Hi, I'd like us to build a dancing humanoid robot for a rental firm that sends them to fairs, shop openings and small stages. It has to be 1.4 m tall with 24 driven axes, because their choreography is written for that. The units get hard use: vans, rushed crews, a fall now and then. They stand upright in a case, so with arms hanging no more than 550 mm wide and 300 mm deep, and two people lift them, so under 50 kg. Plan on 300 a year. It's a premium product, but the firm wants a short shelf of spares.

It dances two hours on a charge at 240 W on average, from a 48 V pack that the crew changes without tools. The upper body should turn through at least 270° and the knees should fold at least 120°. Some routines strap a 2 kg prop to each hand; the hands needn't grip. It will come down on one foot with up to 2.1 kN, about five times its weight, and that mustn't break anything. When it stumbles, a minder grabs it from behind with one hand, which can mean 860 N. It wears a child's size sports vest, and with the vest on the minder must still reach both the place to grab and an emergency stop. One failed contact or switch mustn't defeat that stop. It should see the people in front of it and play sound. Use is on dry stages, 0 to 35 °C.

We're a robot builder with our own machine shop. The mills have three axes and we don't cut gears, so plan around that. The assemblers are good fitters, but I don't want them crimping cables on the robot.

**Design reasoning**

## What the dance asks of the joints

I share out the 24 axes as six per leg, five per arm, one waist and one neck. The design mass is 43 kg.

- **Standing on one leg.** About 23 kg of trunk and arms hang 126 mm inside the hip, and the free leg's 10 kg hang 252 mm away: (23 × 0.126 + 10 × 0.252) × 9.81 = 53 N m at the hip roll.
- **Landing.** 2.1 kN taken 45 mm ahead of the ankle is 2100 × 0.045 = 95 N m of ankle pitch.
- **Prop at arm's length.** The fist is 456 mm from the shoulder. With a 4.4 kg arm whose centre I put at 0.2 m: (2 × 0.456 + 4.4 × 0.2) × 9.81 = 18 N m.

## Two drives for 24 axes

The leg loads and the arm loads sit far apart, so I use two sizes of one hollow joint module. Six large ones (145 N m peak, 48 continuous, about 1.3 kg) do hip pitch, hip roll and knee. Eighteen small ones (50 and 17 N m, about 0.6 kg) do the rest.

| Choice | Taken | Alternative | Why it loses |
|---|---|---|---|
| Drive sizes | two | small only | 50 N m peak is less than the hip roll's 53 |
| | | large only | 18 × 0.7 kg more: 56 kg |
| Reduction 25:1 | two planetary stages of 5:1 | one stage | the ring would have 24 times the sun's teeth: in a 67 mm ring a 2.8 mm sun, with no room for a cable |
| Ankle | two drives in the shank, with rods | one small drive on each axis | 50 N m against 95 |
| Supply across the waist | coiled flat band | 16 wires through the 7 mm bore | they fill 60% of it, with little room left to twist |

The large motor must give 145 / 25 / 0.92 = 6.3 N m. On a 68 mm stator 14 mm long that is about 61 kPa of air-gap shear, fit for short bursts only. An outer rotor puts the gap at the largest radius. We don't cut gears, so the gear sets are bought, as are stators, magnets and bearings. A crossed roller bearing at each output takes tilt and thrust in one row.

## Legs that fold and land

Hip roll, knee, shoulder roll and elbow share one pattern: a barrel holds the module, and two cheeks straddle it. One cheek sits on the output and the other on a ball bearing on the module's cap, so the limb's side load doesn't hang on one bearing. The knee folds to 137°, and rubber buffers stop it at 137.5°.

Two small drives lie across the shank, one above the other. Each turns a 42 mm crank, and a rod runs from it to the heel. Moving together they pitch the foot; against each other they roll it. With the foot square to the shank, each rod acts 46 mm from the ankle axis, so the landing puts 95 / (2 × 0.046) = 1.0 kN in each rod and about 42 N m on each drive, of its 50. The rods pull the heel up, so the ankle pin carries about 4 kN: 4000 / (2 × 50) = 40 MPa in double shear on 8 mm. Bending governs, with 2000 × 10.3 / 50.3 = 410 MPa; a hardened pin yields only beyond 1000.

The long rod is bowed by 12 mm. Its 15 × 7 mm section sees 1020/105 + 1020 × 12.2/262 = 57 MPa.

## A shoulder that gets fallen on

If 2.1 kN strikes the shoulder's roll axis, it acts 65 mm from the middle of the arm's bearing. The equivalent load is 2100 + 2 × 2100 × 65/52.5 = 7.3 kN. I give each arm its own 40 × 65 × 10 crossed roller bearing ahead of the pitch module. Its static rating is about 10 kN. Waist and hip yaw get a 70 × 86 × 8 one round the module.

## Power through turning joints

Ten-wire leads run from driver to driver down each limb, and through the hollow axes where a joint turns: four wires a pole and a CAN pair. Leads arrive crimped. Their contacts pass the bores, then click into the housing.

The waist turns from -230° to 90°. Its band of 16 wires is 1240 mm long and makes four turns when the torso faces forward. At the ends it makes 4.64 and 3.75 turns, with mean radii of 42.5 and 52.6 mm, which fits between the 37 mm hub and the 57 mm drum.

The pack may give 120 A for 0.2 s, 5.8 kW. One large drive at full torque and speed would take 145 × 26.8 / 0.92 = 4.2 kW plus the motor's losses, so the controller has to ration them. A 1.5 ohm resistor takes braking energy.

## Grab, stop, pack and costume

The handle and the stop button both stand in the vest's back neckline. The handle is screwed to the rear edge of the top plate. The plate's plain 8 mm would give the screws a lever of just 4 mm, and 4.4 kN each in a grab. So edge and handle feet are both 16 mm high there: 860 × 41 / (2 × 8) = 2.2 kN a screw. The button has two contacts, and each opens its own switch; the switches are in series. The pack slides in from the back onto its plug and two thumb latches hold it; the vest is lifted first. A depth camera looks out through a tinted visor, and two speakers sit behind the chest.

## Making 300 a year

300 robots need 7,200 modules but only 300 to 600 of most limb pieces. That favours milling and turning without dedicated tools. Each milled piece is laid out for a few square set-ups, with an angle plate where a face leans and a dividing head for radial screw holes. Only the shanks and elbow barrels differ from left to right.

| Pieces | Material | Process |
|---|---|---|
| Pelvis, hip, knee and shoulder barrels, hip and shoulder bridges, all fork cheeks, shanks, cranks, rods, ankle brackets, handle | aluminium 7075-T6 | milled |
| Elbow barrels and bridges, head bracket | aluminium 6061-T6 | milled |
| Module housings, caps, flanges; thigh sleeves | aluminium 7075-T6 | turned, then drilled or milled |
| Arm sleeves, wrists, neck post | aluminium 6061-T6 | turned, then drilled or milled |
| Rotor shafts | steel C45 | turned, seats ground |
| Torso plates | 6061-T6; top plate 7075-T6 | milled; computer tray laser-cut |
| Foot plates | aluminium 7075-T6 | laser-cut |
| Ankle crosses | steel 42CrMo4 | milled |
| Covers; visor | PC-ABS; PC | injection moulded |
| Band tray and drum | PA12 | printed from powder |
| Soles, fists, cable clips | rubber | compression moulded |

Covers need draft and one clean opening direction, so those round the torso, head, pelvis and thighs split front and back.

## Building and repairing it

Modules are built on the bench. Waist and hips go into the pelvis, then the legs, the torso frame, the shoulder drives, the head, the torso's covers, the arms and last the pelvis covers. A lead has no plug in mid-run, so a limb comes off at a drive's cap.

## Check against the brief

| Target | Verdict |
|---|---|
| 1.4 m, 24 axes | met: 686.5 to the hips + 492 to the neck + 221.5 = 1400 mm; 12 + 10 + 2 axes |
| 550 × 300 mm | met: about 490 across the fists, since the arms must hang 3.5° outward to clear the hips; 253 along the shoes |
| Under 50 kg | to be weighed: 43 kg planned, but my tally of pieces is nearer 47, before the larger pack |
| 2 h at 240 W | missed: 480 Wh / 240 W = 2.0 h, with no reserve, so a worn or cold pack falls short. It needs more capacity, which adds weight; how much, and where the room comes from, has to be worked out, since this pack fills its bay |
| Waist 270°, knee 120° | met: 320° and 137° |
| Pack change without tools | met: two thumb latches, and a plug that mates as the pack slides in |
| 2 kg per hand | to be tested: 18 N m is well inside the shoulder's 50 peak but just over its continuous 17, so no long holds; the time it can hold has to be worked out |
| 2.1 kN on one foot | missed until the hip roll's landing and a stop for the ankle's rods are worked out: the hip roll would need 265 N m and has 145, and only a press fit holds the rods; the rest is to be tested |
| 860 N grab | to be tested: 2.2 kN in each M5 screw |
| Grab and stop reachable in the vest | to be tried on: I drew the back neckline 13 mm below the button, and a bought vest that sits higher must be recut |
| Stop survives one fault | to be tested: each contact has its own switch |
| Sees and plays sound | sound met, with two 3 W speakers; the camera's view through the tinted visor to be tested |
| 0 to 35 °C | to be tested |
| Vans and falls | not shown: the shoulder's bearing has 10 / 7.3 = 1.4 times its load, and makers usually ask for 2 or more under shock, so it must grow unless the blow proves smaller; the rest needs drop and shake tests |
| 300 a year | not shown: the machine hours for 7,200 modules have to be added up |
| Short spares shelf | met: two drive sizes, or three if the hip roll needs its own |
| Three-axis mills, no gear cutting, no crimping on the robot | met: square set-ups, angle plates and a dividing head, bought gear sets, leads that arrive crimped |
| Premium cost | not costed |

Weak spots, all still open:

- At 2.1 kN the knee and hip roll hold a lever of only 145/2100 = 69 mm. For the knee that is about 26° of bend; the hip roll would need 5 × 53 = 265 N m to keep the trunk level. Beyond its 145 N m a joint gives way, and the controller must land softly. How far either sinks at 2.1 kN has to be worked out; if the robot would fall, that axis needs a stronger drive, a third size that adds weight.
- The ankle gives way in the same manner when the load comes more than 45 × 50 / 42 = 54 mm ahead of it or behind it, or near the shoe's side. Whether the robot then falls must be calculated too; if it would, the ankle needs stronger drives.
- Hip roll holds 53 N m against 48 continuous, so one-legged poses must be short. How short depends on the motor's heating, and the firm must say whether its routines allow it.
- There are no brakes: after a stop the robot sinks, and the minder has to hold it; whether one person can is a question for the firm. When the power goes, the boards of the leg drives short their motor windings through the lower transistors, whose gates a capacitor feeds, so that it sinks slowly; its speed from a deep one-legged pose and the capacitor's staying time are to be tested.
- The metal end stops have no buffers, and a hit at full speed dents them. They need rubber faces, and grooves with room for these.
- Only a press fit keeps the rods on their bearings, and a lost rod lets the robot fall. Each eye needs a stop that it can't pass but can still tilt under. A plain washer under the ball's screw gets in the eye's way when one crank runs on alone and rolls the foot past its 15°. Either the room for that tilt or an end stop for the roll has to be worked out first.

The model that follows has no stop for the rods, no stronger hip roll and no larger pack. The rods' stop, the hip roll's landing, the larger pack, the test of the shorted windings and the other open points hold up its release.

design.py (build123d, millimetres) builds the pieces and their assembly, and ends with product, the parts list, where each made piece names the folder of its shop programs. Its other words: bodies: what moves as one, the first standing still; joins: how the copies of a body hold; joints: a tree, each at 0 in the pose drawn; loops: pins that close a linkage; couples: gears, screws, belts and cables; order: each copy with the way it comes from, and how far; show: about six seconds of the product at work; yearly: how many are made in a year; spec: the ratings, loads, sizes and flows of such a product; drives: what moves each axis; tools: tool points with their payload; balances: it walks, flies, swims or balances; harnesses: wires and cables with their ends, holds and runs, cut to length. Part 1 of 5:

FILE: design.py
"""A 1.4 m dancing humanoid with 24 axes. X points to its left, Y to its back, Z up; millimetres and degrees."""

import math
from bisect import bisect
from collections import defaultdict
from dataclasses import dataclass
from functools import cache
from itertools import accumulate

from build123d import *


@dataclass(frozen=True)
class Module:
    """A joint module. Its axis is Z, the housing's mounting face is z = 0, and the cable slot points to +Y."""
    name: str
    d: float  # housing diameter
    gear_end: float  # depth of the gear room
    gear_d: float  # outside of the ring gear
    bore: float  # of the motor's room
    gears: tuple  # module, teeth of the suns, planets of the output stage
    stator: tuple  # bore, outside
    main_bearing: tuple  # bore, outside, width: RAU4005, which is open, and the sealed CRBS 508 V UU
    front_bearing: tuple  # of the rotor: 6703 and 6705
    rotor_bearing: tuple  # the rear one: 6702 and 6704
    idler: tuple  # the second bearing of a fork: 6804 and 6806
    tube: float  # cable bore
    mount: tuple  # housing screws: thread, count, circle
    output: tuple  # output screws: thread, count, circle
    dowel: float
    carrier_pin: tuple  # the three pins that drive the flange: diameter, circle
    pilot: float  # spigot on the output flange
    wall: float  # of the link that the housing is screwed to
    rated: float  # N m, estimated at a third of the peak
    peak: float
    rpm: float  # of the rotor


SMALL = Module("Small", 62, 21, 52, 52, (0.4, 30, 3), (26, 45), (40, 51, 5), (17, 23, 4), (15, 21, 4), (20, 32, 7), 7, (3, 8, 56), (4, 6, 30), 3, (5, 19), 18, 3, 17, 50, 8400)
LARGE = Module("Large", 86, 23, 73, 76, (0.7, 24, 4), (40, 68), (50, 66, 8), (25, 32, 4), (20, 27, 4), (30, 42, 7), 9, (4, 10, 78), (5, 8, 42), 4, (7, 27), 28, 4, 48, 145, 6400)

# Two planetary stages in one ring gear
STAGE, PLANET_WIDTH, BEARING_SHOULDER = 5, 9, 1.5
RATIO, EFFICIENCY = STAGE ** 2, 0.92

# Stations of a module, counted back from the floor of its gear room. The rotor is a bell round the stator
DISC_FRONT, DISC_BACK, DISC_SPIGOT, HUB_START, STACK_START, SUN_START, SUN_END, REAR_BEARING, STACK_END = 1, 2, 2.7, 3.2, 5.6, 7.5, 16, 17.5, 19.6
SHIELD_START, SHIELD_FLOOR, SHAFT_END, HOUSING_END, CAP_SKIRT, BOARD_SEAT, CAP_FLOOR, CAP_END = 22, 23.5, 24.3, 25, 26, 27, 35.6, 37
ENCODER_START, TUBE_END, ENCODER_END = 21.5, 25, 27.3  # the output encoder's hub, which stops on the end of the cable tube
END_TURNS, AIR_GAP, SPRING_ROOM, CARRIER_THREAD = 2, 0.35, 0.8, 7.5
RING_PIN, RING_PIN_DEPTH, SEAL_GROOVE = -2, 1, (22.8, 24.1)
ROTOR_TRACK, OUTPUT_TRACK, OUTPUT_DISC_D = 18, 11.25, 29  # radii at which the two encoders read
COOLED_ARC = (-12, 192)  # where the driver's transistors lie over the shield
FLANGE_PROUD, PILOT_HEIGHT = 2, 1.5
BOARD_THICK, BOARD_TURN = 1.6, 35
CAP_SCREW_ANGLES = (90, 225, 315)  # uneven, so that shield, board and cap go on one way only
PHASE_ANGLES, THERMISTOR_ANGLES = (25, 90, 155), (264, 276)
SLOT_WIDTH = 12
SOCKET_PINS_Y, BOARD_CLIP_Y = -13.5, 18  # on the driver board
PLUG_LENGTH, PLUG_THICK = 20, 6.5  # Molex Nano-Fit, two rows: from the socket's rear pads to the plug's wires
CAP_HOLE, CAP_PAD = 14, 0.6
SEAL_CORD, GREASE_GAP, OUTPUT_SEAL = 1, 0.15, (43, 47, 2.5)

# Fits
BEARING_GRIP, SUN_GRIP, BEARING_SLIP, SLIP, LEAD_IN = 0.01, 0.03, 0.02, 0.04, 0.5
WARM_GRIP = 0.0006  # of its diameter: an aluminium seat still grips a crossed roller bearing at 70 C
SHIM, CLAMP = 0.2, 0.03  # a shim, picked to the ring's width, leaves each such outer ring this proud of its seat, for the next piece to clamp
NIP = 0.15  # a journal ends this short of such an inner ring, and the shoulder's nose of its outer ring, so that the narrowest ring is clamped too
PITCH = {2: 0.4, 2.5: 0.45, 3: 0.5, 4: 0.7, 5: 0.8, 6: 1}
CLEARANCE = {2: 2.4, 2.5: 2.9, 3: 3.4, 4: 4.5, 5: 5.5, 6: 6.6}
CAP_HEAD = {2: 3.8, 2.5: 4.5, 3: 5.5, 4: 7, 5: 8.5, 6: 10}  # ISO 4762
CAP_KEY = {2: 1.5, 2.5: 2, 3: 2.5, 4: 3, 5: 4, 6: 5}
SUNK_HEAD = 2.24  # ISO 10642, times the thread
TAPPING_CORE = 2.3  # for a 2.9 screw in plastic

# Skeleton. Heights on the trunk count from the hip centres, which stand LEG above the sole.
HEIGHT, LEG = 1400, 686.5
HIP_X, HIP_TILT, HIP_FOOT, HIP_FORK = 126, 15, 56.5, 85
SHANK, ANKLE_STEP, ANKLE_HEIGHT = 350, 15, 45
THIGH = LEG - SHANK - ANKLE_STEP - ANKLE_HEIGHT
SHOULDER_X, SHOULDER_Z, SHOULDER_FOOT, SHOULDER_FORK = 184, 390, 60, 60
UPPER_ARM, WRIST, FOREARM = 204, 200, 252
# Each joint's own travel. The controller also keeps the limbs off each other: an arm meets the chest at 18 degrees inward
RANGES = {"waist": (-230, 90), "neck": (-35, 35), "hip pitch": (-180, 140), "hip roll": (-15, 130), "hip yaw": (-90, 230), "knee": (-30, 137),
          "ankle pitch": (-40, 40), "ankle roll": (-15, 15), "shoulder pitch": (-170, 160), "shoulder roll": (-35, 135), "arm yaw": (-150, 150),
          "elbow": (-125, 42), "forearm twist": (-150, 150)}

POSE = {"waist": (0,), "neck": (-15,), "hip pitch": (-15, -15), "hip roll": (1, 1), "hip yaw": (0, 0), "knee": (31, 31),
        "shoulder pitch": (-155, -58), "shoulder roll": (63, 3), "arm yaw": (-60, -55), "elbow": (-72, -103), "forearm twist": (0, 0)}

# Links
GAP = 1  # between links that turn on each other
SLEEVE_D, HIP_D, FIST_D = 69, 98, 64
MOUNT_DEPTH, MOUNT_FLANGE, MOUNT_CIRCLE, MOUNT_SPIGOT = 46, 92, 81, 66
ARM_SPIGOT, THIGH_SPIGOT, KNEE_NECK = 12, 16, 62
TRIM_RINGS = {LARGE: (88, 95, 2), SMALL: (64, 70, 2)}  # in the faces of the hip and shoulder barrels
YAW_BEARING, YAW_BEARING_Z, YAW_SHOULDER = (70, 86, 8), -9, 73.6  # CRBS 708 UU round the modules of waist and hip yaw takes their tilt
COLLAR_D, COLLAR_LIP, COLLAR_CIRCLE, COLLAR_GRIP, COLLAR_PLAY = 100, (81, 3), 92, 2.8, 0.2
SNAP_RING = (68.2, 73.8, 1.5)  # SW 70
SHOULDER_BEARING, SHOULDER_BEARING_Z = (40, 65, 10), 9  # CRBH 4010 UU ahead of the shoulder's pitch module carries the arm
SHOULDER_NOSE, RETAINER, RETAINER_CIRCLE, SHOULDER_FLANGE, SHOULDER_CIRCLE = 81, (57, 3), 72, 99, 90
FOOT_BOSS = {SMALL: 12, LARGE: 4}  # under the foot of a hip or shoulder barrel
# End stops. A lug on a module's link runs in a groove of the driven link, up to a bar; lug and bar take STOP_ARC of the turn.
STOP_ANGLE, STOP_ARC, STOP_BAR, STOP_LUG, STOP_PLAY, STOP_CORNER, OVERRUN = 270, 34, 6, (60, 3), 0.4, 1.1, 2.5  # STOP_LUG: outside diameter, depth in the groove
HIP_LUG, SHOULDER_LUG, HIP_STOP_TURN = (33.3, 16), (31.1, 13), 18  # radius and degrees of a pitch axis's lug, and of the tooth that it meets
BUFFER, KNEE_STOP, ANKLE_STOP, HEEL_STOP = (16, 4), 137.5, 43, 42
KNEE_LUG, KNEE_LUG_ARC = (68.5, 81.5), 28  # inside and outside diameter of the lug that stops the stretched knee, and its share of the turn
PELVIS_TOP, PELVIS_BOTTOM, PELVIS_HALF, PELVIS_BOSS, PELVIS_BOSS_D, PELVIS_CIRCLE = 92, -31, 54, 21, 106, 95
PELVIS_BOARD_Z, BOARD_LIFT, CABLE_GROOVE, CLIP_D, CLIP_HEIGHT, BUNDLE = 32, 4, 5.5, 11, 6.2, 4.2

# The trunk's supply crosses the waist as a flat band, wound round the mount like a clock spring
BAND_WIRES, BAND_THICK, BAND_TURNS, BAND_LENGTH = 16, 1.35, 4, 1240
BAND_FLOOR, BAND_TOP, BAND_HOLE, DRUM_D, DRUM_WALL = 104, 125.7, 9, 114, 1.4
BAND_INLET, BAND_GRIP, BAND_OUTLET = (41.5, 270), 225, (65, 192)  # radius and angle of the holes that it comes and goes by; the angle of both grips

# Ankle linkage: the drives' axes in the shank (y, z), the crank, and the heel pins from the pitch axis
ANKLE_DRIVES = ((8, -136), (8, -207))
SHANK_HALF, ANKLE_HALF, CHEEK_LEAN, SHIN_LEAN = 33, 20, 9, 6
CRANK, CRANK_REST, ROD_X, HEEL_PIN = 42, (12, 21), 48, (40, 24)
ROD_BEARING = (6, 16, 9, 5, 13)  # GEG6: bore, outside, width of ball, width of ring, ball
ROD_EYE = ROD_BEARING[1] - 0.04  # the fit alone keeps a rod on its bearings
ANKLE_PIN, NEEDLE_BEARING = 8, (8, 12, 10)  # HK0810
CROSS_HALF, THRUST_WASHER, WASHER_SEAT = (11, 16), (15, 1), 0.5
ROLL_PIN_END = 25  # behind the pitch axis
LUG_GAP = THRUST_WASHER[1] - WASHER_SEAT + 0.05  # from the cross to a lug
TOE, HEEL, SHOE_HALF, SHOE_HEIGHT, SOLE, FOOT_PLATE = -148, 105, 53, 38, 8, 6

# Torso frame and what it carries
FRAME_HALF, FRAME_FRONT, FRAME_BACK, FRAME_TOP, SIDE_PLATE, DECK = 80, -50, 58, 444, 6, 8
WAIST_FACE = PELVIS_TOP + MOUNT_DEPTH + FLANGE_PROUD
FRAME_FLOOR = WAIST_FACE + 2 + DECK
NECK_FACE = FRAME_TOP + MOUNT_DEPTH + FLANGE_PROUD
BATTERY, BULKHEAD_Y, BULKHEAD_TOP, ARM_CLIP_X = (150, 78, 160), 6, 358, 18
RIB, RIB_X, SILL_Y, SHELF_BACK, LATCH_X, LATCH_Y, LATCH_WIDTH, PACK_PLAY = (10, 2), 50, 90, 80, 24, 72, 24, 0.6
POWER_BOARD, POWER_BOARD_Z = (140, 84), 250
COMPUTER, COMPUTER_Z, SPEAKER_AT, FAN_AT = (104, 76, 26), 338, (48, 248), (28, 336)
HANDLE_FOOT_X, HANDLE_Y, STOP_BUTTON_AT = 32, 84, (0, 385)
HANDLE_FOOT = 16  # height of the handle's feet and of the plate's edge behind them: the lever of its screws is half of it
COVER_WALL = 2.5
FUSES = {"pack": 40, "hip": 20, "leg": 20, "arm": 12, "shoulders": 12, "waist": 12, "brake": 20}  # amperes, all time-lag
BRAKE_OHMS = 1.5


# ---------------------------------------------------------------- features

DOWN = (Align.CENTER, Align.CENTER, Align.MAX)
UP = (Align.CENTER, Align.CENTER, Align.MIN)
FLIP = Rot(0, 180, 0)


def polar(radius, angle):
    return radius * math.cos(math.radians(angle)), radius * math.sin(math.radians(angle))


def broken(corners):
    """A turned outline as (radius, z), from corners (diameter, z) or (diameter, z, chamfer)."""
    points, outline = [(c[0] / 2, c[1]) for c in corners], []
    for k, (corner, here) in enumerate(zip(corners, points)):
        if len(corner) == 2:
            outline.append(here)
            continue
        for there in (points[k - 1], points[(k + 1) % len(points)]):
            share = corner[2] / math.dist(here, there)
            outline.append(tuple(a + (b - a) * share for a, b in zip(here, there)))
    return outline


def turn(outline, mode=Mode.ADD):
    """Revolves an outline about Z."""
    with BuildSketch(Plane.XZ) as half:
        Polygon(*outline, align=None)
    revolve(half.sketch, Axis.Z, mode=mode)


def ring(inside, outside, z0, z1):
    turn(broken([(inside, z0), (outside, z0), (outside, z1), (inside, z1)]))


def drill(places, d, depth):
    """Holes that go down from each place."""
    with Locations(*places):
        Cylinder(d / 2, depth, align=DOWN, mode=Mode.SUBTRACT)


def tap(places, thread, depth):
    """Blind tapped holes; the core hole runs on under the thread."""
    drill(places, thread, depth)
    drill(places, thread - PITCH[thread], depth + 2 * PITCH[thread])


def counterbore(places, thread, grip, above):
    """Holes for cap screws whose heads bear at each place."""
    drill(places, CLEARANCE[thread], grip)
    drill(lifted(places, above), CAP_HEAD[thread] + 0.5, above)


def countersink(places, thread, grip, above=0.5):
    """Holes for countersunk screws whose heads end at each place."""
    drill(places, CLEARANCE[thread], grip)
    head = SUNK_HEAD * thread / 2
    with Locations(*lifted(places, above)):
        Cone(thread / 2, head + above, head + above - thread / 2, align=DOWN, mode=Mode.SUBTRACT)


def seat(place, d, depth):
    """A bore with a lead-in."""
    drill([place], d, depth)
    with Locations(place):
        Cone(d / 2, d / 2 + LEAD_IN, LEAD_IN, align=DOWN, mode=Mode.SUBTRACT)


def lifted(places, height):
    return [place * Pos(0, 0, height) for place in places]


def within(frame, places):
    return [frame * place for place in places]


def circle(d, count, z=0, start=0):
    return [Pos(*polar(d / 2, start + 360 * k / count), z) for k in range(count)]


def radial(d, count, z, start=0):
    """Places round a cylinder that look outward."""
    return [Rot(0, 0, start + 360 * k / count) * Pos(d / 2, 0, z) * Rot(0, 90, 0) for k in range(count)]


def corners_near(sketch, *points):
    return [sketch.vertices().sort_by_distance((*p, 0))[0] for p in points]


def straight_ends(sketch):
    """The corners at both ends of each straight edge."""
    return [corner for edge in sketch.edges().filter_by(GeomType.LINE) for corner in edge.vertices()]


def roller_seat(bearing):
    return round(bearing[1] * (1 - WARM_GRIP), 2)


def mirrored(piece):
    with BuildPart() as part:
        mirror(piece, Plane.YZ)
    return part.part


# ---------------------------------------------------------------- joint modules

def back(m, station):
    """The z of a station of the module."""
    return -(m.gear_end + station)


def middle(m):
    """The z of the middle plane of a joint."""
    return (m.wall + back(m, CAP_END)) / 2


def mount_holes(m, z):
    _, count, d = m.mount
    return circle(d, count, z, 90 + 180 / count)


def output_holes(m, z):
    _, count, d = m.output
    return circle(d, count, z, 90 + 180 / count)


def output_dowel(m, z):
    return circle(m.output[2], 1, z, 90)


def carrier_pins(m):
    return circle(m.carrier_pin[1], 3, -m.main_bearing[2], 90)


def carrier_screws(m, z):
    """Between the output screws, over the carrier's posts."""
    return circle(m.output[2], m.gears[2], z, 90 + 180 / m.gears[2])


def tube_d(m):
    return m.tube + 1


def board_place(m):
    """The driver board: its parts face the cap, and its plugs come out toward its +Y."""
    return Pos(0, 0, back(m, BOARD_SEAT)) * Rot(0, 0, BOARD_TURN) * FLIP


def socket_x(m):
    return tube_d(m) / 2 + 9.5


def board_clip(m):
    """Where the lead from J1 is held, on its way across the board."""
    return Pos(socket_x(m) / 2, BOARD_CLIP_Y, BOARD_THICK) * Rot(0, 0, 90)


def cap_screw_radius(m):
    return m.d / 2 - 3


def cap_holes(m, station):
    return [board_place(m) * Pos(*polar(cap_screw_radius(m), a), station - BOARD_SEAT) for a in CAP_SCREW_ANGLES]


def pin_radius(m):
    return m.stator[1] / 2 - 1.2


def stator_pins(m):
    """Place on the board and diameter of the three phase pins and the two thermistor pins."""
    return [(Pos(*polar(pin_radius(m), a)), d) for angles, d in ((PHASE_ANGLES, 1.4 if m is SMALL else 2), (THERMISTOR_ANGLES, 0.7)) for a in angles]


def ring_pins(m, d):
    """Three radial pins stand in slots of the ring gear: they take its torque, and hold it against the bearing's shoulder."""
    return radial(d, 3, back(m, RING_PIN), 270)


def rim_d(m):
    """Outside this diameter the board lies on the shield."""
    return m.bore - 3


def seal_d(m):
    """The floor of the O-ring's groove."""
    return m.bore - 1.58 * SEAL_CORD


def shoulder_d(m):
    """The bore of the shoulder behind the main bearing."""
    return m.main_bearing[1] - (4 if m is SMALL else 5)


def gear_start(m):
    return -m.main_bearing[2] - SHIM - BEARING_SHOULDER


def housing_outline(m):
    d, floor, end = roller_seat(m.main_bearing), -m.main_bearing[2] - SHIM, back(m, HOUSING_END)
    step = [(m.bore, back(m, 0.5)), (m.gear_d, back(m, 0.5), LEAD_IN)] if m.gear_d < m.bore else []
    return broken([(d, -CLAMP, 0.3), (m.d - SLIP, -CLAMP, LEAD_IN), (m.d - SLIP, end, 0.3), (m.bore, end, 0.4), *step,
                   (m.gear_d, gear_start(m)), (shoulder_d(m), gear_start(m)), (shoulder_d(m), floor), (d, floor)])


def housing(m):
    with BuildPart() as part:
        turn(housing_outline(m))
        tap(mount_holes(m, 0), m.mount[0], 8 if m is SMALL else 9.5)
        tap(cap_holes(m, HOUSING_END), 2.5, 6)
        drill(ring_pins(m, m.d), m.dowel, (m.d - m.gear_d) / 2 + 1)
    return part.part


def flange_outline(m):
    journal, _, width = m.main_bearing
    top, rear = FLANGE_PROUD + PILOT_HEIGHT, NIP - width
    return broken([(m.tube + 7, top), (m.pilot - SLIP, top, 0.4), (m.pilot - SLIP, FLANGE_PROUD), (journal + 3, FLANGE_PROUD, 0.3), (journal + 3, 0),
                   (journal + BEARING_GRIP, 0), (journal + BEARING_GRIP, rear, 0.4), (tube_d(m) + SLIP, rear, 0.3),
                   (tube_d(m) + SLIP, -1), (m.tube, -1), (m.tube, -0.5)])


def flange(m):
    """The carrier's screws clamp the main bearing's inner ring between the carrier and this flange's shoulder."""
    with BuildPart() as part:
        turn(flange_outline(m))
        through = FLANGE_PROUD + m.main_bearing[2]
        drill(output_holes(m, FLANGE_PROUD), m.output[0], through)
        drill(output_dowel(m, FLANGE_PROUD), m.dowel, through)
        drill([p * FLIP for p in carrier_pins(m)], m.carrier_pin[0], 4.6)
        countersink(carrier_screws(m, FLANGE_PROUD), m.mount[0], through)
    return part.part


def sun_socket(m):
    return tube_d(m) + 3 - SUN_GRIP


def journals(m):
    """Diameter, first and last station of the rotor's two bearing seats."""
    return [(bore + BEARING_GRIP, start, start + width) for (bore, _, width), start in ((m.front_bearing, HUB_START), (m.rotor_bearing, REAR_BEARING))]


def by_station(m, corners):
    return broken([(d, back(m, station), *chamfer) for d, station, *chamfer in corners])


def thrust_bore(m):
    return sun_d(m) + 3


def shaft_outline(m):
    """Its nose shuts the gear room with a gap seal, and its closed disc carries the magnet ring and keeps grease off the winding.
    The sun's shank is gripped between the bearings, so that it doesn't swell their seats."""
    (front, _, front_end), (rear, _, rear_end) = journals(m)
    disc, spigot, relief, clear = m.bore - 1, m.stator[1] + 2 * AIR_GAP - SLIP, tube_d(m) + 3.2, tube_d(m) + 0.8
    collar, waist, tail = m.front_bearing[0] + 1.6, m.rotor_bearing[0] + 1.6, m.rotor_bearing[0] - 1 - SLIP
    nose = thrust_bore(m) - 2 * GREASE_GAP
    return by_station(m, [(relief, 0, 0.3), (nose, 0), (nose, DISC_FRONT), (disc, DISC_FRONT), (disc, DISC_BACK), (spigot, DISC_BACK), (spigot, DISC_SPIGOT), (collar, DISC_SPIGOT),
                          (collar, HUB_START), (front, HUB_START), (front, front_end), (waist, front_end + 0.5), (waist, REAR_BEARING), (rear, REAR_BEARING),
                          (rear, rear_end), (tail, rear_end), (tail, SHAFT_END, 0.3), (clear + 2, SHAFT_END), (clear + 2, ENCODER_START - 0.5), (clear, ENCODER_START - 0.5),
                          (clear, SUN_END), (sun_socket(m), SUN_END), (sun_socket(m), SUN_START), (relief, SUN_START - 0.5)])


def rotor_shaft(m):
    with BuildPart() as part:
        turn(shaft_outline(m))
    return part.part


def skirt_d(m):
    """Where the cap is centred on the shield."""
    return m.d - 1.8


def shield_outline(m):
    """Its hub carries the stator and both rotor bearings, and leads the winding's heat to the housing. The front shoulder is relieved over the inner ring."""
    hub, spigot, well = m.stator[0] - SLIP, m.bore - SLIP, 2 * ROTOR_TRACK + 2.6
    front, rear, shoulder = m.front_bearing[1] + BEARING_SLIP, m.rotor_bearing[1] + BEARING_SLIP, m.rotor_bearing[1] - 2
    front_end, spring, relief, pilot = HUB_START + m.front_bearing[2], REAR_BEARING - SPRING_ROOM, m.front_bearing[1] - 1.6, skirt_d(m) - SLIP
    return by_station(m, [(front, HUB_START, 0.3), (hub, HUB_START, 0.4), (hub, STACK_END), (hub + 2, STACK_END), (hub + 2, SHIELD_START), (spigot, SHIELD_START, 0.3),
                          (spigot, HOUSING_END), (m.d - 0.2, HOUSING_END), (m.d - 0.2, CAP_SKIRT - 0.2), (pilot, CAP_SKIRT - 0.2), (pilot, BOARD_SEAT, 0.2),
                          (rim_d(m), BOARD_SEAT), (rim_d(m), HOUSING_END), (well, HOUSING_END), (well, SHIELD_FLOOR), (rear, SHIELD_FLOOR, 0.3), (rear, spring),
                          (shoulder, spring), (shoulder, front_end + 1), (relief, front_end + 1), (relief, front_end), (front, front_end)])


def shield(m):
    with BuildPart() as part:
        turn(shield_outline(m))
        turn(by_station(m, [(seal_d(m), SEAL_GROOVE[0]), (m.d, SEAL_GROOVE[0]), (m.d, SEAL_GROOVE[1]), (seal_d(m), SEAL_GROOVE[1])]), Mode.SUBTRACT)
        drill(cap_holes(m, BOARD_SEAT), CLEARANCE[2.5], BOARD_SEAT - HOUSING_END)
        drill([board_place(m) * place for place, _ in stator_pins(m)], 3, BOARD_SEAT - SHIELD_START)
    return part.part


def cap_outline(m, idler=False):
    d, floor = m.d - BEARING_SLIP, m.d - 16
    centre = [(CAP_HOLE, CAP_END, 0.5), (CAP_HOLE, CAP_FLOOR, 0.5)]
    if idler:
        bore, _, width = m.idler
        pad, seat_start, tip = CAP_END + CAP_PAD, CAP_END + GAP, CAP_END + GAP + width
        centre = [(m.d - 12, CAP_END), (m.d - 12, pad), (bore + 3, pad), (bore + 3, seat_start), (bore - BEARING_SLIP, seat_start),
                  (bore - BEARING_SLIP, tip, 0.4), (bore - 6, tip, 0.5), (bore - 6, CAP_FLOOR, 1)]
    return by_station(m, [(floor, BOARD_SEAT), (skirt_d(m), BOARD_SEAT), (skirt_d(m), CAP_SKIRT), (d, CAP_SKIRT, 0.3), (d, CAP_END, 0.3), *centre, (floor, CAP_FLOOR)])


def cap(m, idler=False):
    """Covers the driver and clamps its rim under three ledges. It is centred on the shield, and fits the link's bore as the housing does.
    An idler cap carries the second bearing of a fork on a thicker floor that the cable slot doesn't cut."""
    with BuildPart() as part:
        turn(cap_outline(m, idler))
        for boss, depth in ((2.4, BOARD_THICK), (4.2, CAP_FLOOR - BOARD_SEAT)):
            with BuildSketch(Plane(board_place(m))) as room:
                Circle(m.d / 2 - 1.6)
                with Locations(*[polar(cap_screw_radius(m), a) for a in CAP_SCREW_ANGLES]):
                    Circle(boss, mode=Mode.SUBTRACT)
                fillet([v for v in room.vertices() if abs(v.Y) > 1 and Vector(v).length > m.d / 2 - 1.7], 3.2)
            extrude(amount=depth, mode=Mode.SUBTRACT)
        with BuildSketch(Plane.XY.offset(back(m, CAP_SKIRT))):
            SlotCenterPoint((0, m.d / 2), (0, m.d / 2 - 10), SLOT_WIDTH)
        extrude(amount=CAP_SKIRT - (CAP_FLOOR if idler else CAP_END), mode=Mode.SUBTRACT)
        drill(cap_holes(m, CAP_END), CLEARANCE[2.5], CAP_END - BOARD_SEAT)
        drill(cap_holes(m, CAP_END), 4.7, 5)
    return part.part


def cable_tube(m):
    with BuildPart() as part:
        ring(m.tube, tube_d(m), -1, back(m, TUBE_END))
    return part.part


def bush_d(m):
    return tube_d(m) + 3


BUSH_FLANGE, BUSH_PLAY = 1.1, 0.2


def tube_bush(m):
    """Stands in the board, on whose underside z = 0 lies: it bears the encoder's hub on the tube's rear end, and leads the wires over a round lip."""
    lip, top = ENCODER_END + BUSH_PLAY - BOARD_SEAT, BOARD_THICK + 0.3
    bore, d = tube_d(m) + BUSH_PLAY, bush_d(m) - 0.05
    with BuildPart() as part:
        turn(broken([(bore, -BUSH_FLANGE), (d + 1.5, -BUSH_FLANGE), (d + 1.5, 0), (d, 0), (d, top), (m.tube, top), (m.tube, lip), (bore, lip)]))
        fillet(part.faces().sort_by(Axis.Z)[-1].inner_wires()[0].edges(), 1.2)
    return part.part


def driver_board(m):
    with BuildPart() as part:
        with BuildSketch():
            Circle(m.d / 2 - 3)
            Circle(bush_d(m) / 2, mode=Mode.SUBTRACT)
            for a in CAP_SCREW_ANGLES:
                with Locations(polar(cap_screw_radius(m) + 0.4, a)):
                    Circle(2.9, mode=Mode.SUBTRACT)
            for place, d in stator_pins(m):
                with Locations(place):
                    Circle(d / 2 + 0.1, mode=Mode.SUBTRACT)
        extrude(amount=BOARD_THICK)
    return part.part


def gap_filler(m):
    """A bead of heat-conducting silicone on the shield, in the board's frame; transistors and shunts sink into it."""
    inside, outside = ROTOR_TRACK + 1.4, rim_d(m) / 2 - 0.2
    with BuildPart() as part:
        with BuildSketch(Plane.XZ.rotated((0, 0, COOLED_ARC[0]))), Locations((inside, HOUSING_END - BOARD_SEAT)):
            Rectangle(outside - inside, 1.5, align=Align.MIN)
        revolve(axis=Axis.Z, revolution_arc=COOLED_ARC[1] - COOLED_ARC[0])
        for place, d in stator_pins(m)[:3]:
            drill([place], d, BOARD_SEAT - HOUSING_END)
    return part.part


def stator(m):
    """24 wound teeth with potted end turns; the phases and the thermistor end in solder pins, sleeved where they pass the shield."""
    bore, d = m.stator
    with BuildPart() as part:
        ring(bore, d, back(m, STACK_START), back(m, STACK_END))
        ring(bore + 3, d - 0.5, back(m, STACK_START - END_TURNS), back(m, STACK_END + END_TURNS))
        for place, pin in stator_pins(m):
            with Locations(board_place(m) * place * Pos(0, 0, STACK_END + 1 - BOARD_SEAT)):
                Cylinder(pin / 2, BOARD_SEAT + BOARD_THICK - STACK_END - 0.6, align=UP)
                Cylinder(1.3, HOUSING_END - STACK_END - 1, align=UP)
    return part.part


def magnet_ring(m):
    """28 magnets in their steel yoke."""
    with BuildPart() as part:
        ring(m.stator[1] + 2 * AIR_GAP, m.bore - 1, back(m, DISC_BACK), back(m, STACK_END + 0.5))
    return part.part


def sun_d(m):
    return m.gears[0] * m.gears[1]


def first_stage(m):
    """The z where the fast planets begin, behind the output stage and the plate between them."""
    return gear_start(m) - PLANET_WIDTH - 1


def ring_gear(m):
    """With the thrust plate behind the fast planets."""
    with BuildPart() as part:
        ring((STAGE - 1) * sun_d(m) + 0.4, m.gear_d - SLIP, gear_start(m), back(m, 0))
        ring(thrust_bore(m), m.gear_d - SLIP, back(m, 0), back(m, 0.5))
        for place in ring_pins(m, m.gear_d):
            with BuildSketch(Plane(place)):
                SlotCenterPoint((m.dowel, 0), (0, 0), m.dowel + 0.02)
            extrude(amount=-RING_PIN_DEPTH, mode=Mode.SUBTRACT)
    return part.part


def carrier(m):
    """Both carriers with their planets and the middle sun, as one piece on their pitch circles"""
    top, low, bore = -m.main_bearing[2], first_stage(m), tube_d(m) + 0.6
    orbit, planet = STAGE / 2 * sun_d(m), (STAGE / 2 - 1) * sun_d(m)
    with BuildPart() as part:
        ring(bore, m.main_bearing[0] + 3.5, top, low + 1 + PLANET_WIDTH)
        ring(bore, sun_d(m) - 0.4, top, low)
        ring(bore, orbit + 11, low + 1, low)
        with Locations(*circle(orbit, m.gears[2], low + 1, 90)):
            Cylinder(planet / 2, PLANET_WIDTH, align=UP)
        with Locations(*circle(orbit, 3, low, 30)):
            Cylinder(planet / 2, low - back(m, -0.3), align=DOWN)
        with Locations(*carrier_pins(m)):
            Cylinder((m.carrier_pin[0] - 0.01) / 2, 3.5, align=UP)
        with BuildSketch(Plane.XY.offset(top)), PolarLocations(orbit / 2, m.gears[2], 90 + 180 / m.gears[2]):
            SlotOverall(10, 5.2)
        extrude(amount=low - top)
        drill(carrier_screws(m, top), m.mount[0], CARRIER_THREAD)
    return part.part


def sun(m):
    with BuildPart() as part:
        ring(tube_d(m) + 0.6, sun_d(m) - 0.4, first_stage(m) - 0.2, back(m, 0))
        ring(tube_d(m) + 0.6, tube_d(m) + 3, back(m, 0), back(m, SUN_END))
    return part.part


def wave_washer(m):
    """Preloads the rotor's bearings."""
    r, thick = m.rotor_bearing[1] / 2 - 0.1, 0.2
    rise, reach = (SPRING_ROOM - thick) / 2 + 0.1, r - 0.6
    with BuildPart() as part:
        with BuildSketch(Plane.XZ):
            with BuildLine() as wave:
                for k in range(-2, 3):
                    ThreePointArc(((k - 0.5) * reach / 2, 0), (k * reach / 2, rise * (-1) ** k), ((k + 0.5) * reach / 2, 0))
            SlotArc(wave.wire(), thick)
        extrude(amount=r + 1, both=True)
        turn(broken([(2 * r - 2.4, -1), (2 * r, -1), (2 * r, 1), (2 * r - 2.4, 1)]), Mode.INTERSECT)
    return part.part


def bearing_ring(sizes, outer):
    """One ring of a sealed bearing, standing on z = 0."""
    bore, d, width = sizes
    parting = (bore + d) / 2 + (0.1 if outer else -0.1)
    race, seat_d = [(parting, width / 2 + 0.5), (parting + 1, width / 2), (parting, width / 2 - 0.5)], d if outer else bore
    with BuildPart() as part:
        turn(broken([(parting, 0), (seat_d, 0, 0.15), (seat_d, width, 0.15), (parting, width), *race]))
    return part.part


def rotor_encoder_ring(m):
    """A steel disc whose rim is magnetised with half as many poles as the motor."""
    bore, _, width = m.rotor_bearing
    with BuildPart() as part:
        ring(bore - 1, bore + 2.4, back(m, REAR_BEARING + width), back(m, SHAFT_END))
        ring(bore, 2 * ROTOR_TRACK, back(m, SHAFT_END - 0.5), back(m, SHAFT_END))
        ring(2 * ROTOR_TRACK - 2, 2 * ROTOR_TRACK + 2, back(m, SHAFT_END - 0.5), back(m, SHAFT_END + 0.6))
    return part.part


def output_encoder_ring(m):
    """A nonius disc of 32 and 31 pole pairs, which gives the joint's absolute angle. So fine a field doesn't reach the rotor's sensor.
    The step in its hub stops on the tube's end, which sets the sensor's air gap."""
    bore, d, front, rear = tube_d(m) + SLIP, tube_d(m), SHAFT_END + 0.3, SHAFT_END + 1.3
    with BuildPart() as part:
        turn(by_station(m, [(bore, ENCODER_START, 0.3), (d + 2, ENCODER_START), (d + 2, front), (OUTPUT_DISC_D, front), (OUTPUT_DISC_D, rear), (d, rear),
                            (d, ENCODER_END), (m.tube, ENCODER_END), (m.tube, TUBE_END), (bore, TUBE_END)]))
    return part.part


SHIMS = {"Small": (shoulder_d(SMALL), SMALL.main_bearing[1]), "Large": (shoulder_d(LARGE), LARGE.main_bearing[1]),
         "Yaw": (COLLAR_LIP[0], YAW_BEARING[1]), "Shoulder": (SHOULDER_BEARING[1] - 2, SHOULDER_BEARING[1])}


def shim(kind):
    bore, d = SHIMS[kind]
    with BuildPart() as part:
        ring(bore, d - 0.2, -SHIM, 0)
    return part.part


def make_output_seal():
    """Sits in the front wall of a small module's link; its lip runs on the flange's rim."""
    bore, d, width = OUTPUT_SEAL
    with BuildPart() as part:
        turn(broken([(d, 0, 0.2), (d, width), (bore + 1, width), (bore, 0.7), (bore, 0.2), (bore + 1, 0.2), (bore + 1.9, 1.6), (d - 1.5, 1.6), (d - 1.5, 0)]))
    return part.part


def shield_seal(m):
    with BuildPart() as part:
        Torus((m.bore - SEAL_CORD) / 2, SEAL_CORD / 2)
    return part.part


def make_small_housing():
    return housing(SMALL)


def make_large_housing():
    return housing(LARGE)


def make_small_flange():
    return flange(SMALL)


def make_large_flange():
    return flange(LARGE)


def make_small_rotor_shaft():
    return rotor_shaft(SMALL)


def make_large_rotor_shaft():
    return rotor_shaft(LARGE)


def make_small_shield():
    return shield(SMALL)


def make_large_shield():
    return shield(LARGE)


def make_small_cap():
    return cap(SMALL)


def make_large_cap():
    return cap(LARGE)


def make_small_idler_cap():
    return cap(SMALL, idler=True)


def make_large_idler_cap():
    return cap(LARGE, idler=True)


def make_small_cable_tube():
    return cable_tube(SMALL)


def make_large_cable_tube():
    return cable_tube(LARGE)


def make_small_tube_bush():
    return tube_bush(SMALL)


def make_large_tube_bush():
    return tube_bush(LARGE)


def make_small_driver_board():
    return driver_board(SMALL)


def make_large_driver_board():
    return driver_board(LARGE)


# ---------------------------------------------------------------- standard parts

@cache
def make_screw(standard, thread, length):
    """ISO 4762 cap screw, ISO 7380 button screw or ISO 10642 countersunk screw."""
    tip = [(0, -length), (thread, -length, 0.12 * thread)]
    if standard == "ISO4762":
        top, key = thread, CAP_KEY[thread]
        head = [(thread, 0), (CAP_HEAD[thread], 0), (CAP_HEAD[thread], top, thread / 10)]
    elif standard == "ISO7380":
        top, key = 0.55 * thread, (thread + 1) / 2
        head = [(thread, 0), (1.9 * thread, 0), (1.9 * thread, 0.1 * thread), (1.7 * thread, 0.25 * thread), (0.9 * thread, top)]
    else:
        top, key = 0, (thread + 1) / 2
        head = [(thread, (1 - SUNK_HEAD) * thread / 2), (SUNK_HEAD * thread, 0)]
    with BuildPart() as part:
        turn(broken([*tip, *head, (0, top)]))
        with BuildSketch(Plane.XY.offset(top)):
            RegularPolygon(key / 2, 6, major_radius=False)
        extrude(amount=-0.4 * thread, mode=Mode.SUBTRACT)
    return part.part


@cache
def make_dowel(d, length):
    with BuildPart() as part:
        turn(broken([(0, 0), (d, 0, d / 10), (d, length, d / 10), (0, length)]))
    return part.part


# ---------------------------------------------------------------- barrels, sleeves and forks
# Each is drawn in the frame of the module that it holds or is driven by.

def frame(origin, z, y):
    return Plane(origin, Vector(y).cross(Vector(z)), z).location


FRONT = frame((0, 0, 0), (0, -1, 0), (-1, 0, 0))  # a cover on the front of a link: X up
BACK = frame((0, 0, 0), (0, 1, 0), (1, 0, 0))


def foot_face(m, length):
    """Where a barrel's foot ends; Z looks into the barrel."""
    return frame((0, length, middle(m)), (0, -1, 0), (0, 0, 1))


def front_wall(m):
    """The opening for the output flange, and the housing's screws."""
    drill([Pos(0, 0, m.wall)], m.main_bearing[1] - 4, m.wall)
    countersink(mount_holes(m, m.wall), m.mount[0], m.wall)


def sector(radius, degrees, heading):
    """Corners of a wedge from the axis."""
    return (0, 0), *(polar(radius, heading + degrees * k / 8) for k in range(-4, 5))


def stop_arc(plane, degrees, heading, play, inside=OUTPUT_SEAL[1], outside=STOP_LUG[0]):
    """The outline of a stop's lug or groove: an arc with flat ends, each half a bar short of its angle."""
    with BuildSketch(plane) as arc:
        Circle(outside / 2 + play)
        Circle(inside / 2 - play, mode=Mode.SUBTRACT)
        Polygon(*sector(SMALL.d, degrees, heading), align=None, mode=Mode.INTERSECT)
        with PolarLocations(SMALL.d / 2, 2, heading - degrees / 2, degrees, endpoint=True):
            Rectangle(SMALL.d / 2, STOP_BAR, mode=Mode.SUBTRACT)
        fillet(straight_ends(arc), STOP_CORNER - STOP_PLAY + play)
    return arc.sketch


def stop_wall():
    """Of the turned ring on the front wall only the lug stays, between two of the module's screws."""
    drill([Pos(0, 0, LUG_TOP)], SMALL.d, LUG_TOP - SMALL.wall)
    extrude(stop_arc(Plane.XY.offset(SMALL.wall), STOP_ARC, STOP_ANGLE, 0), LUG_TOP - SMALL.wall)
    countersink(mount_holes(SMALL, SMALL.wall), 3, SMALL.wall)


def stop_groove(face, low, high):
    """The lug's way in a link that turns from low to high degrees on its module."""
    extrude(stop_arc(Plane(face), STOP_ARC + high - low + 2 * OVERRUN, STOP_ANGLE - (low + high) / 2, STOP_PLAY), GROOVE_FLOOR, mode=Mode.SUBTRACT)


def keyed_groove(face, inside, outside, keys):
    """A lug's way all round, with pockets for the key that bars it."""
    with BuildSketch(Plane(face)) as groove:
        Circle(outside / 2 + STOP_PLAY)
        Circle(inside / 2 - STOP_PLAY, mode=Mode.SUBTRACT)
    extrude(groove.sketch, STOP_LUG[1] + 0.3, mode=Mode.SUBTRACT)
    with BuildSketch(*map(Plane, keys)) as pockets:
        SlotOverall(STOP_KEY + SLIP, STOP_BAR + SLIP)
    extrude(pockets.sketch, -STOP_BAR, mode=Mode.SUBTRACT)


def pitch_lug(plane, boss, lug, heading, height):
    """A lug that stands out from a round boss."""
    radius, degrees = lug
    with BuildSketch(plane) as outline:
        Polygon(*sector(2 * radius, degrees, heading), align=None)
        Circle(radius, mode=Mode.INTERSECT)
        Circle(boss / 2)
        for r, corner in ((boss / 2, STOP_CORNER), (radius, TOOTH_ROOT[lug] - STOP_PLAY)):
            fillet(corners_near(outline, *(polar(r, heading + side * degrees / 2) for side in (1, -1))), corner)
    extrude(outline.sketch, height)


def pitch_recess(lug, heading, floor, top):
    """The way of such a lug, up to a tooth."""
    radius, degrees = lug
    with BuildSketch(Plane.XY.offset(floor)) as recess:
        Circle(radius + STOP_PLAY)
        Polygon(*sector(2 * radius, degrees, heading), align=None, mode=Mode.SUBTRACT)
        fillet(corners_near(recess, *(polar(radius, heading + side * degrees / 2) for side in (1, -1))), TOOTH_ROOT[lug])
    extrude(recess.sketch, top - floor, mode=Mode.SUBTRACT)


TOOTH_ROOT = {HIP_LUG: STOP_CORNER, SHOULDER_LUG: 2.6}
LINK_FACE = SMALL.wall + GAP  # the z of a driven link's face on a small module
LUG_TOP = LINK_FACE + STOP_LUG[1]
LUG_RING = [(OUTPUT_SEAL[1], 0, 0.3), (OUTPUT_SEAL[1], LUG_TOP), (STOP_LUG[0], LUG_TOP), (STOP_LUG[0], SMALL.wall)]
GROOVE_FLOOR = LUG_TOP + 0.3 - FLANGE_PROUD
SNAP_GROOVE = (SNAP_RING[0], YAW_BEARING_Z + YAW_BEARING[2], YAW_BEARING_Z + YAW_BEARING[2] + SNAP_RING[2] + 0.1)


def yaw_journal():
    """Corners of the yaw bearing's seat, from the front wall to its shoulder."""
    d = YAW_BEARING[0] - BEARING_SLIP
    return [(d, SMALL.wall, LEAD_IN), (d, YAW_BEARING_Z), (YAW_SHOULDER, YAW_BEARING_Z)]


def snap_groove():
    d, low, high = SNAP_GROOVE
    turn(broken([(d, low), (YAW_SHOULDER, low), (YAW_SHOULDER, high), (d, high)]), Mode.SUBTRACT)


def collar_screws(z):
    return circle(COLLAR_CIRCLE, 6, z)


def collar_seat(face, above):
    """On a driven link: the ring that clamps the bearing, and the collar's screws. Its play lets the collar settle on the module's axis."""
    module, low = face * OUTPUT_FACE.inverse(), YAW_BEARING_Z + YAW_BEARING[2]
    with BuildSketch(Plane(module).offset(low)) as spigot:
        Circle((YAW_BEARING[1] - COLLAR_PLAY) / 2)
        Circle(COLLAR_LIP[0] / 2, mode=Mode.SUBTRACT)
    extrude(spigot.sketch, LINK_FACE - low)
    counterbore(within(module, collar_screws(LINK_FACE + COLLAR_GRIP)), 3, COLLAR_GRIP, above)


def collar_outline():
    (lip, thick), bore, top = COLLAR_LIP, roller_seat(YAW_BEARING), LINK_FACE - CLAMP
    floor, low = YAW_BEARING_Z - SHIM, YAW_BEARING_Z - thick
    return broken([(bore, top, LEAD_IN), (COLLAR_D, top, 0.5), (COLLAR_D, low, 2), (lip, low), (lip, floor), (bore, floor)])


def make_bearing_collar():
    with BuildPart() as part:
        turn(collar_outline())
        tap(collar_screws(LINK_FACE), 3, 8)
    return part.part


def make_snap_ring():
    inside, outside, thick = SNAP_RING
    with BuildPart() as part:
        ring(inside, outside, 0, thick)
        Box(5, outside, 2 * thick, align=(Align.CENTER, Align.MIN, Align.CENTER), mode=Mode.SUBTRACT)
    return part.part


def output_boss(m, face):
    """Reaches through the front wall of the link before, to the output flange."""
    with Locations(face):
        Cylinder(m.main_bearing[0] / 2 + 1.5, m.wall + GAP - FLANGE_PROUD, align=UP)


def output_seat(m, face, grip, heads=0):
    """Pilot bore, screw holes and dowel hole over an output flange."""
    seat(face * FLIP, m.pilot, grip + heads)
    drill(within(face, output_holes(m, grip)), CLEARANCE[m.output[0]], grip)
    drill(within(face, output_dowel(m, grip + heads)), m.dowel + 0.02, grip + heads)
    if heads:
        drill(within(face, output_holes(m, grip + heads)), CAP_HEAD[m.output[0]] + 0.5, heads)


OUTPUT_GRIP, FOOT_GRIP = {SMALL: 6, LARGE: 7}, {SMALL: 16.5, LARGE: 8}
OUTPUT_FACE = Pos(0, 0, FLANGE_PROUD)
BARREL = {SMALL: (SLEEVE_D + 1, 53, SHOULDER_FOOT), LARGE: (HIP_D, 68, HIP_FOOT)}  # diameter, width and length of the foot
SHOULDER_CABLE_Y = 34
SHOULDER_BUSH, THIGH_BUSH = (BUNDLE, 9, 4), (12, 14, 4.5)  # silicone bushes where a lead leaves a link: bore, outside, length
HIP_FLANKS = [frame((side * BARREL[LARGE][1] / 2, 0, middle(LARGE)), (side, 0, 0), (0, 0, side)) for side in (1, -1)]  # the upper one carries a cover
HIP_COVER_SCREWS = [Pos(45.5, y) for y in (-9, 9)]


def shoulder_cable_holes():
    return [frame((side * BARREL[SMALL][1] / 2, SHOULDER_CABLE_Y, middle(SMALL)), (side, 0, 0), (0, 1, 0)) for side in (1, -1)]


def barrel_bore(m, recess_width=0, recess_top=0):
    """The module's room, with a recess for screw heads and the cable."""
    with BuildSketch() as room:
        Circle(m.d / 2)
        if recess_width:
            Rectangle(recess_width, recess_top, align=(Align.CENTER, Align.MIN))
            fillet(room.vertices().group_by(Axis.Y)[-1], 5.2 if m is SMALL else 6.5)
    extrude(room.sketch, back(m, CAP_END), mode=Mode.SUBTRACT)


def barrel_outline(m):
    d, width, length = BARREL[m]
    with BuildSketch(Plane.XY.offset(m.wall)) as outline:
        Circle(d / 2)
        Rectangle(width, length - FOOT_BOSS[m], align=(Align.CENTER, Align.MIN))
        fillet(corners_near(outline, (width / 2, width / 2), (-width / 2, width / 2)), 20)
    return outline.sketch


def roll_barrel(m):
    """Sits on a pitch output and holds the roll module; a driver reaches the foot's screws through the far wall."""
    d, width, length = BARREL[m]
    face = foot_face(m, length)
    with BuildPart() as part:
        extrude(barrel_outline(m), back(m, CAP_END) - m.wall)
        chamfer(part.faces().sort_by(Axis.Z)[0].edges(), 2)
        if m is LARGE:
            chamfer(part.faces().sort_by(Axis.Z)[-1].edges().sort_by(Axis.Y)[:-1], 1)
        barrel_bore(m, width - 5.5, length - FOOT_GRIP[m])
        chamfer(part.faces().sort_by(Axis.Z)[0].inner_wires()[0].edges(), LEAD_IN)
        front_wall(m)
        if m is LARGE:
            pitch_lug(Plane(face), m.main_bearing[0] + 3, HIP_LUG, 90, FOOT_BOSS[m])
        else:
            with Locations(face):
                Cylinder(HUB_SHOULDER / 2, FOOT_BOSS[m], align=UP)
        output_seat(m, face, FOOT_GRIP[m])
        drill(within(face, output_holes(m, length + d / 2)), m.output[0] + 1.5, d / 2)
        with BuildSketch(Plane.XY.offset(m.wall)):
            Circle(TRIM_RINGS[m][1] / 2 + 0.05)
            Circle(TRIM_RINGS[m][0] / 2 - 0.05, mode=Mode.SUBTRACT)
        extrude(amount=-1.5, mode=Mode.SUBTRACT)
        if m is LARGE:
            drill([flank * screw for flank in HIP_FLANKS for screw in HIP_COVER_SCREWS], 3, 7)
        else:
            drill(shoulder_cable_holes(), SHOULDER_BUSH[1], 6)
            with BuildSketch(Plane.XY.offset(back(m, CAP_END))):
                with PolarLocations(d / 2, 2, 45, 180):
                    Rectangle(20, 9)
            extrude(amount=8, mode=Mode.SUBTRACT)
    return part.part


def make_hip_barrel():
    return roll_barrel(LARGE)


def make_shoulder_barrel():
    return roll_barrel(SMALL)


def trim_ring_outline(m):
    inside, outside, thick = TRIM_RINGS[m]
    return broken([(inside, 0), (outside, 0), (outside, thick, 0.5), (inside, thick, 0.5)])


def trim_ring(m):
    with BuildPart() as part:
        turn(trim_ring_outline(m))
    return part.part


def make_hip_ring():
    return trim_ring(LARGE)


def make_shoulder_ring():
    return trim_ring(SMALL)


ARM_SLEEVE = -back(SMALL, CAP_END) + 1 + ARM_SPIGOT
THIGH_SLEEVE = THIGH - HIP_FORK - FLANGE_PROUD - KNEE_NECK
ELBOW_NECK = UPPER_ARM - SHOULDER_FORK - FLANGE_PROUD - ARM_SLEEVE
ELBOW_SHOULDER = 15  # from the elbow's axis to where its barrel is rounded off to the arm
THIGH_LOOP = (-54, -98)  # where the lead leaves the thigh's sleeve, and enters it again; the loop lies flat to clear the calf


def arm_spigot_screws(d=SLEEVE_D):
    return radial(d, 6, ARM_SPIGOT / 2 - ARM_SLEEVE)


def thigh_spigot_screws(d=SLEEVE_D + 1):
    return radial(d, 8, THIGH_SPIGOT / 2 - THIGH_SLEEVE, 22.5)


def thigh_cover_screws(d):
    return [p for z in (-30, -113) for p in radial(d, 2, z, 90)]

def thigh_cable_holes():
    return [p for z in THIGH_LOOP for p in radial(SLEEVE_D + 1, 1, z, 90)]


def sleeve_outline(length, d, front):
    m = SMALL
    return broken([*LUG_RING, *front, (d, -length, 0.8), (m.d, -length, LEAD_IN), (m.d, 0)])


COLLAR_END = YAW_BEARING_Z - COLLAR_LIP[1]
SLEEVES = {"upper arm": (ARM_SLEEVE, SLEEVE_D, [(SLEEVE_D, SMALL.wall, 0.8)]),
           "forearm": (ARM_SLEEVE, SLEEVE_D, [(SMALL.d + 3.5, SMALL.wall, 0.8), (SLEEVE_D, ARM_SPIGOT + 8 - ARM_SLEEVE)]),
           "thigh": (THIGH_SLEEVE, SLEEVE_D + 1, [*yaw_journal(), (YAW_SHOULDER, COLLAR_END), (SLEEVE_D + 1, COLLAR_END - 3)])}


def arm_sleeve(kind):
    with BuildPart() as part:
        turn(sleeve_outline(*SLEEVES[kind]))
        stop_wall()
        countersink(arm_spigot_screws(), 3, 5)
    return part.part


def make_upper_arm_sleeve():
    return arm_sleeve("upper arm")


def make_forearm_sleeve():
    return arm_sleeve("forearm")


def make_thigh_sleeve():
    with BuildPart() as part:
        turn(sleeve_outline(*SLEEVES["thigh"]))
        snap_groove()
        stop_wall()
        countersink(thigh_spigot_screws(), 4, 5)
        drill(thigh_cover_screws(SLEEVE_D + 1), 3, 5)
        drill(thigh_cable_holes(), THIGH_BUSH[1], 6)
    return part.part


MOUNTS = {"Module mount": [(SLEEVE_D + 3, SMALL.wall, 1)], "Waist mount": yaw_journal()}


def mount_foot(d, flange_d, depth):
    """Corners of a mount from its outside round the flange and the spigot to the module's seat."""
    return [(d, 5 - depth), (flange_d, 5 - depth, 0.5), (flange_d, -depth, 0.5), (MOUNT_SPIGOT - SLIP, -depth), (MOUNT_SPIGOT - SLIP, -depth - 2, 0.4),
            (SMALL.d, -depth - 2, LEAD_IN), (SMALL.d, 0)]


def mount_outline(name):
    front = MOUNTS[name]
    return broken([*LUG_RING, *front, *mount_foot(front[-1][0], MOUNT_FLANGE, MOUNT_DEPTH)])


def mount_screws(z=0, d=MOUNT_CIRCLE):
    return circle(d, 6, z)


def mount(name):
    """Holds a small module on a plate."""
    turn(mount_outline(name))
    stop_wall()
    drill(mount_screws(5 - MOUNT_DEPTH), CLEARANCE[4], 5)


def make_module_mount():
    with BuildPart() as part:
        mount("Module mount")
    return part.part


def make_waist_mount():
    with BuildPart() as part:
        mount("Waist mount")
        snap_groove()
        with BuildSketch(Plane.XY.offset(-MOUNT_DEPTH)):
            SlotCenterPoint(polar(MOUNT_FLANGE / 2, BAND_INLET[1]), polar(*BAND_INLET), BAND_HOLE)
        extrude(amount=5, mode=Mode.SUBTRACT)
    return part.part


TRAY_SEAT, GRIP_ARC = PELVIS_TOP + 5, 12
DRUM_SCREWS = circle(DRUM_D + 11, 2, FRAME_FLOOR - DECK, -15)


def wall_arc(radius, start, end):
    """A stretch of thin wall outside a radius, between two angles."""
    with BuildSketch() as arc:
        Circle(radius + DRUM_WALL)
        Circle(radius, mode=Mode.SUBTRACT)
        Polygon(*sector(2 * radius, end - start, (start + end) / 2), align=None, mode=Mode.INTERSECT)
    return arc.sketch


def make_band_tray():
    """Lies on the waist mount's flange, clocked by its screws' heads, and carries the band. The wires come up behind a fairing, whose end grips them against the mount"""
    hub, (_, inlet) = YAW_SHOULDER / 2 + BAND_THICK, BAND_INLET
    bore, floor, crest = YAW_SHOULDER + 0.3, BAND_FLOOR - DRUM_WALL, BAND_INLET[0] + BAND_HOLE / 2
    with BuildPart() as part:
        turn(broken([(bore, TRAY_SEAT), (MOUNT_FLANGE + 2, TRAY_SEAT), (MOUNT_FLANGE + 2, floor, 1), (DRUM_D + 0.6, floor), (DRUM_D + 0.6, BAND_FLOOR), (bore, BAND_FLOOR)]))
        for places, width in ((mount_screws(TRAY_SEAT + 4.5), CAP_HEAD[4] + 0.6), ([Pos(*polar(BAND_INLET[0] - 0.5, inlet), BAND_FLOOR)], BAND_HOLE)):
            with BuildSketch(Plane.XY.offset(TRAY_SEAT)):
                for x, y, z in (tuple(place.position) for place in places):
                    SlotCenterPoint((0.8 * x, 0.8 * y), (x, y), width)
            extrude(amount=z - TRAY_SEAT, mode=Mode.SUBTRACT)
        with BuildSketch(Plane.XY.offset(BAND_FLOOR)):
            with BuildLine() as fairing:
                run = [(hub, BAND_GRIP - GRIP_ARC / 2), (hub, BAND_GRIP + GRIP_ARC / 2), (crest, inlet), (hub - BAND_THICK + 0.3, inlet + 50)]
                Spline([polar(r + DRUM_WALL / 2, a) for r, a in run], tangents=[polar(1, a + 90) for _, a in run])
            SlotArc(fairing.wire(), DRUM_WALL)
        extrude(amount=BAND_TOP - BAND_FLOOR - 0.3)
    return part.part


def make_band_drum():
    """Hangs under the base plate and turns with the torso. A finger grips the band against its wall, ahead of the window where it leaves"""
    r, low, top, grip = DRUM_D / 2, BAND_FLOOR + 0.5, FRAME_FLOOR - DECK, (BAND_GRIP - GRIP_ARC / 2, BAND_GRIP + GRIP_ARC / 2)
    finger, wall, root = wall_arc(r - BAND_THICK - DRUM_WALL, *grip), wall_arc(r, BAND_OUTLET[1] + 4, grip[0]), wall_arc(r - BAND_THICK, *grip)
    with BuildPart() as part:
        with BuildSketch(Plane.XY.offset(top)):
            SlotOverall(DRUM_D + 19, 8, rotation=-15)
            Circle(r, mode=Mode.SUBTRACT)
        extrude(amount=-8)
        ring(DRUM_D, DRUM_D + 2 * DRUM_WALL, low, top)
        extrude(Pos(0, 0, low) * wall, BAND_TOP - low, (0, 0, 1), mode=Mode.SUBTRACT)
        extrude(Pos(0, 0, low) * finger, BAND_TOP + 6 - low, (0, 0, 1))
        extrude(Pos(0, 0, BAND_TOP) * root, 6, (0, 0, 1))
        drill(DRUM_SCREWS, TAPPING_CORE, 8)
    return part.part


HUB_END, HUB_SHOULDER, TOOTH_TOP = SHOULDER_BEARING_Z + SHOULDER_BEARING[2], 46, SHOULDER_BEARING_Z - 1
SHOULDER_DEPTH = SHOULDER_X - SHOULDER_FOOT - HUB_END - FRAME_HALF - SIDE_PLATE


def retainer_screws(z):
    return circle(RETAINER_CIRCLE, 8, z)


def shoulder_mount_outline():
    bore, floor, top, recess = roller_seat(SHOULDER_BEARING), SHOULDER_BEARING_Z - SHIM, HUB_END - NIP, 2 * (SHOULDER_LUG[0] + STOP_PLAY)
    return broken([(OUTPUT_SEAL[1], 0, 0.3), (OUTPUT_SEAL[1], TOOTH_TOP), (recess + 0.2, TOOTH_TOP), (recess + 0.2, floor), (bore, floor), (bore, top, LEAD_IN),
                   (SHOULDER_NOSE, top, 0.3), *mount_foot(SHOULDER_NOSE, SHOULDER_FLANGE, SHOULDER_DEPTH)])


def make_shoulder_mount():
    """Holds the shoulder's pitch module, and in its nose the stop's tooth and the arm's bearing"""
    with BuildPart() as part:
        turn(shoulder_mount_outline())
        pitch_recess(SHOULDER_LUG, STOP_ANGLE, SMALL.wall, TOOTH_TOP)
        countersink(mount_holes(SMALL, SMALL.wall), 3, SMALL.wall, 0.1)
        tap(retainer_screws(HUB_END), 3, 8)
        drill(mount_screws(5 - SHOULDER_DEPTH, SHOULDER_CIRCLE), CLEARANCE[4], 5)
    return part.part


def shoulder_hub_outline(d=2 * SHOULDER_LUG[0]):
    """d: of the collar from which the lug is cut."""
    m, journal, top = SMALL, SHOULDER_BEARING[0] + BEARING_GRIP, HUB_END + PILOT_HEIGHT
    boss, end = m.main_bearing[0] + 3, HUB_END - NIP
    return broken([(m.pilot, FLANGE_PROUD, LEAD_IN), (boss, FLANGE_PROUD), (boss, LINK_FACE), (d, LINK_FACE), (d, TOOTH_TOP), (HUB_SHOULDER - 0.4, TOOTH_TOP),
                   (HUB_SHOULDER - 0.4, SHOULDER_BEARING_Z), (journal, SHOULDER_BEARING_Z), (journal, end, 0.4), (m.pilot - SLIP, end), (m.pilot - SLIP, top, 0.4),
                   (CAP_HOLE, top, 0.8), (CAP_HOLE, LINK_FACE), (m.pilot, LINK_FACE)])


def make_shoulder_hub():
    """Between the pitch module's flange and the barrel, whose screws pass through it and clamp the bearing's inner ring"""
    with BuildPart() as part:
        turn(shoulder_hub_outline(HUB_SHOULDER))
        pitch_lug(Plane.XY.offset(LINK_FACE), HUB_SHOULDER, SHOULDER_LUG, STOP_ANGLE - 180, TOOTH_TOP - LINK_FACE)
        drill([Pos(0, 0, HUB_END)], CAP_HOLE, HUB_END)
        drill(output_holes(SMALL, HUB_END), CLEARANCE[4], HUB_END)
        drill(output_dowel(SMALL, HUB_END), SMALL.dowel + 0.02, HUB_END)
    return part.part


def retainer_outline():
    bore, thick = RETAINER
    return broken([(bore, 0, 0.3), (SHOULDER_NOSE, 0, 0.3), (SHOULDER_NOSE, thick, 0.5), (bore, thick)])
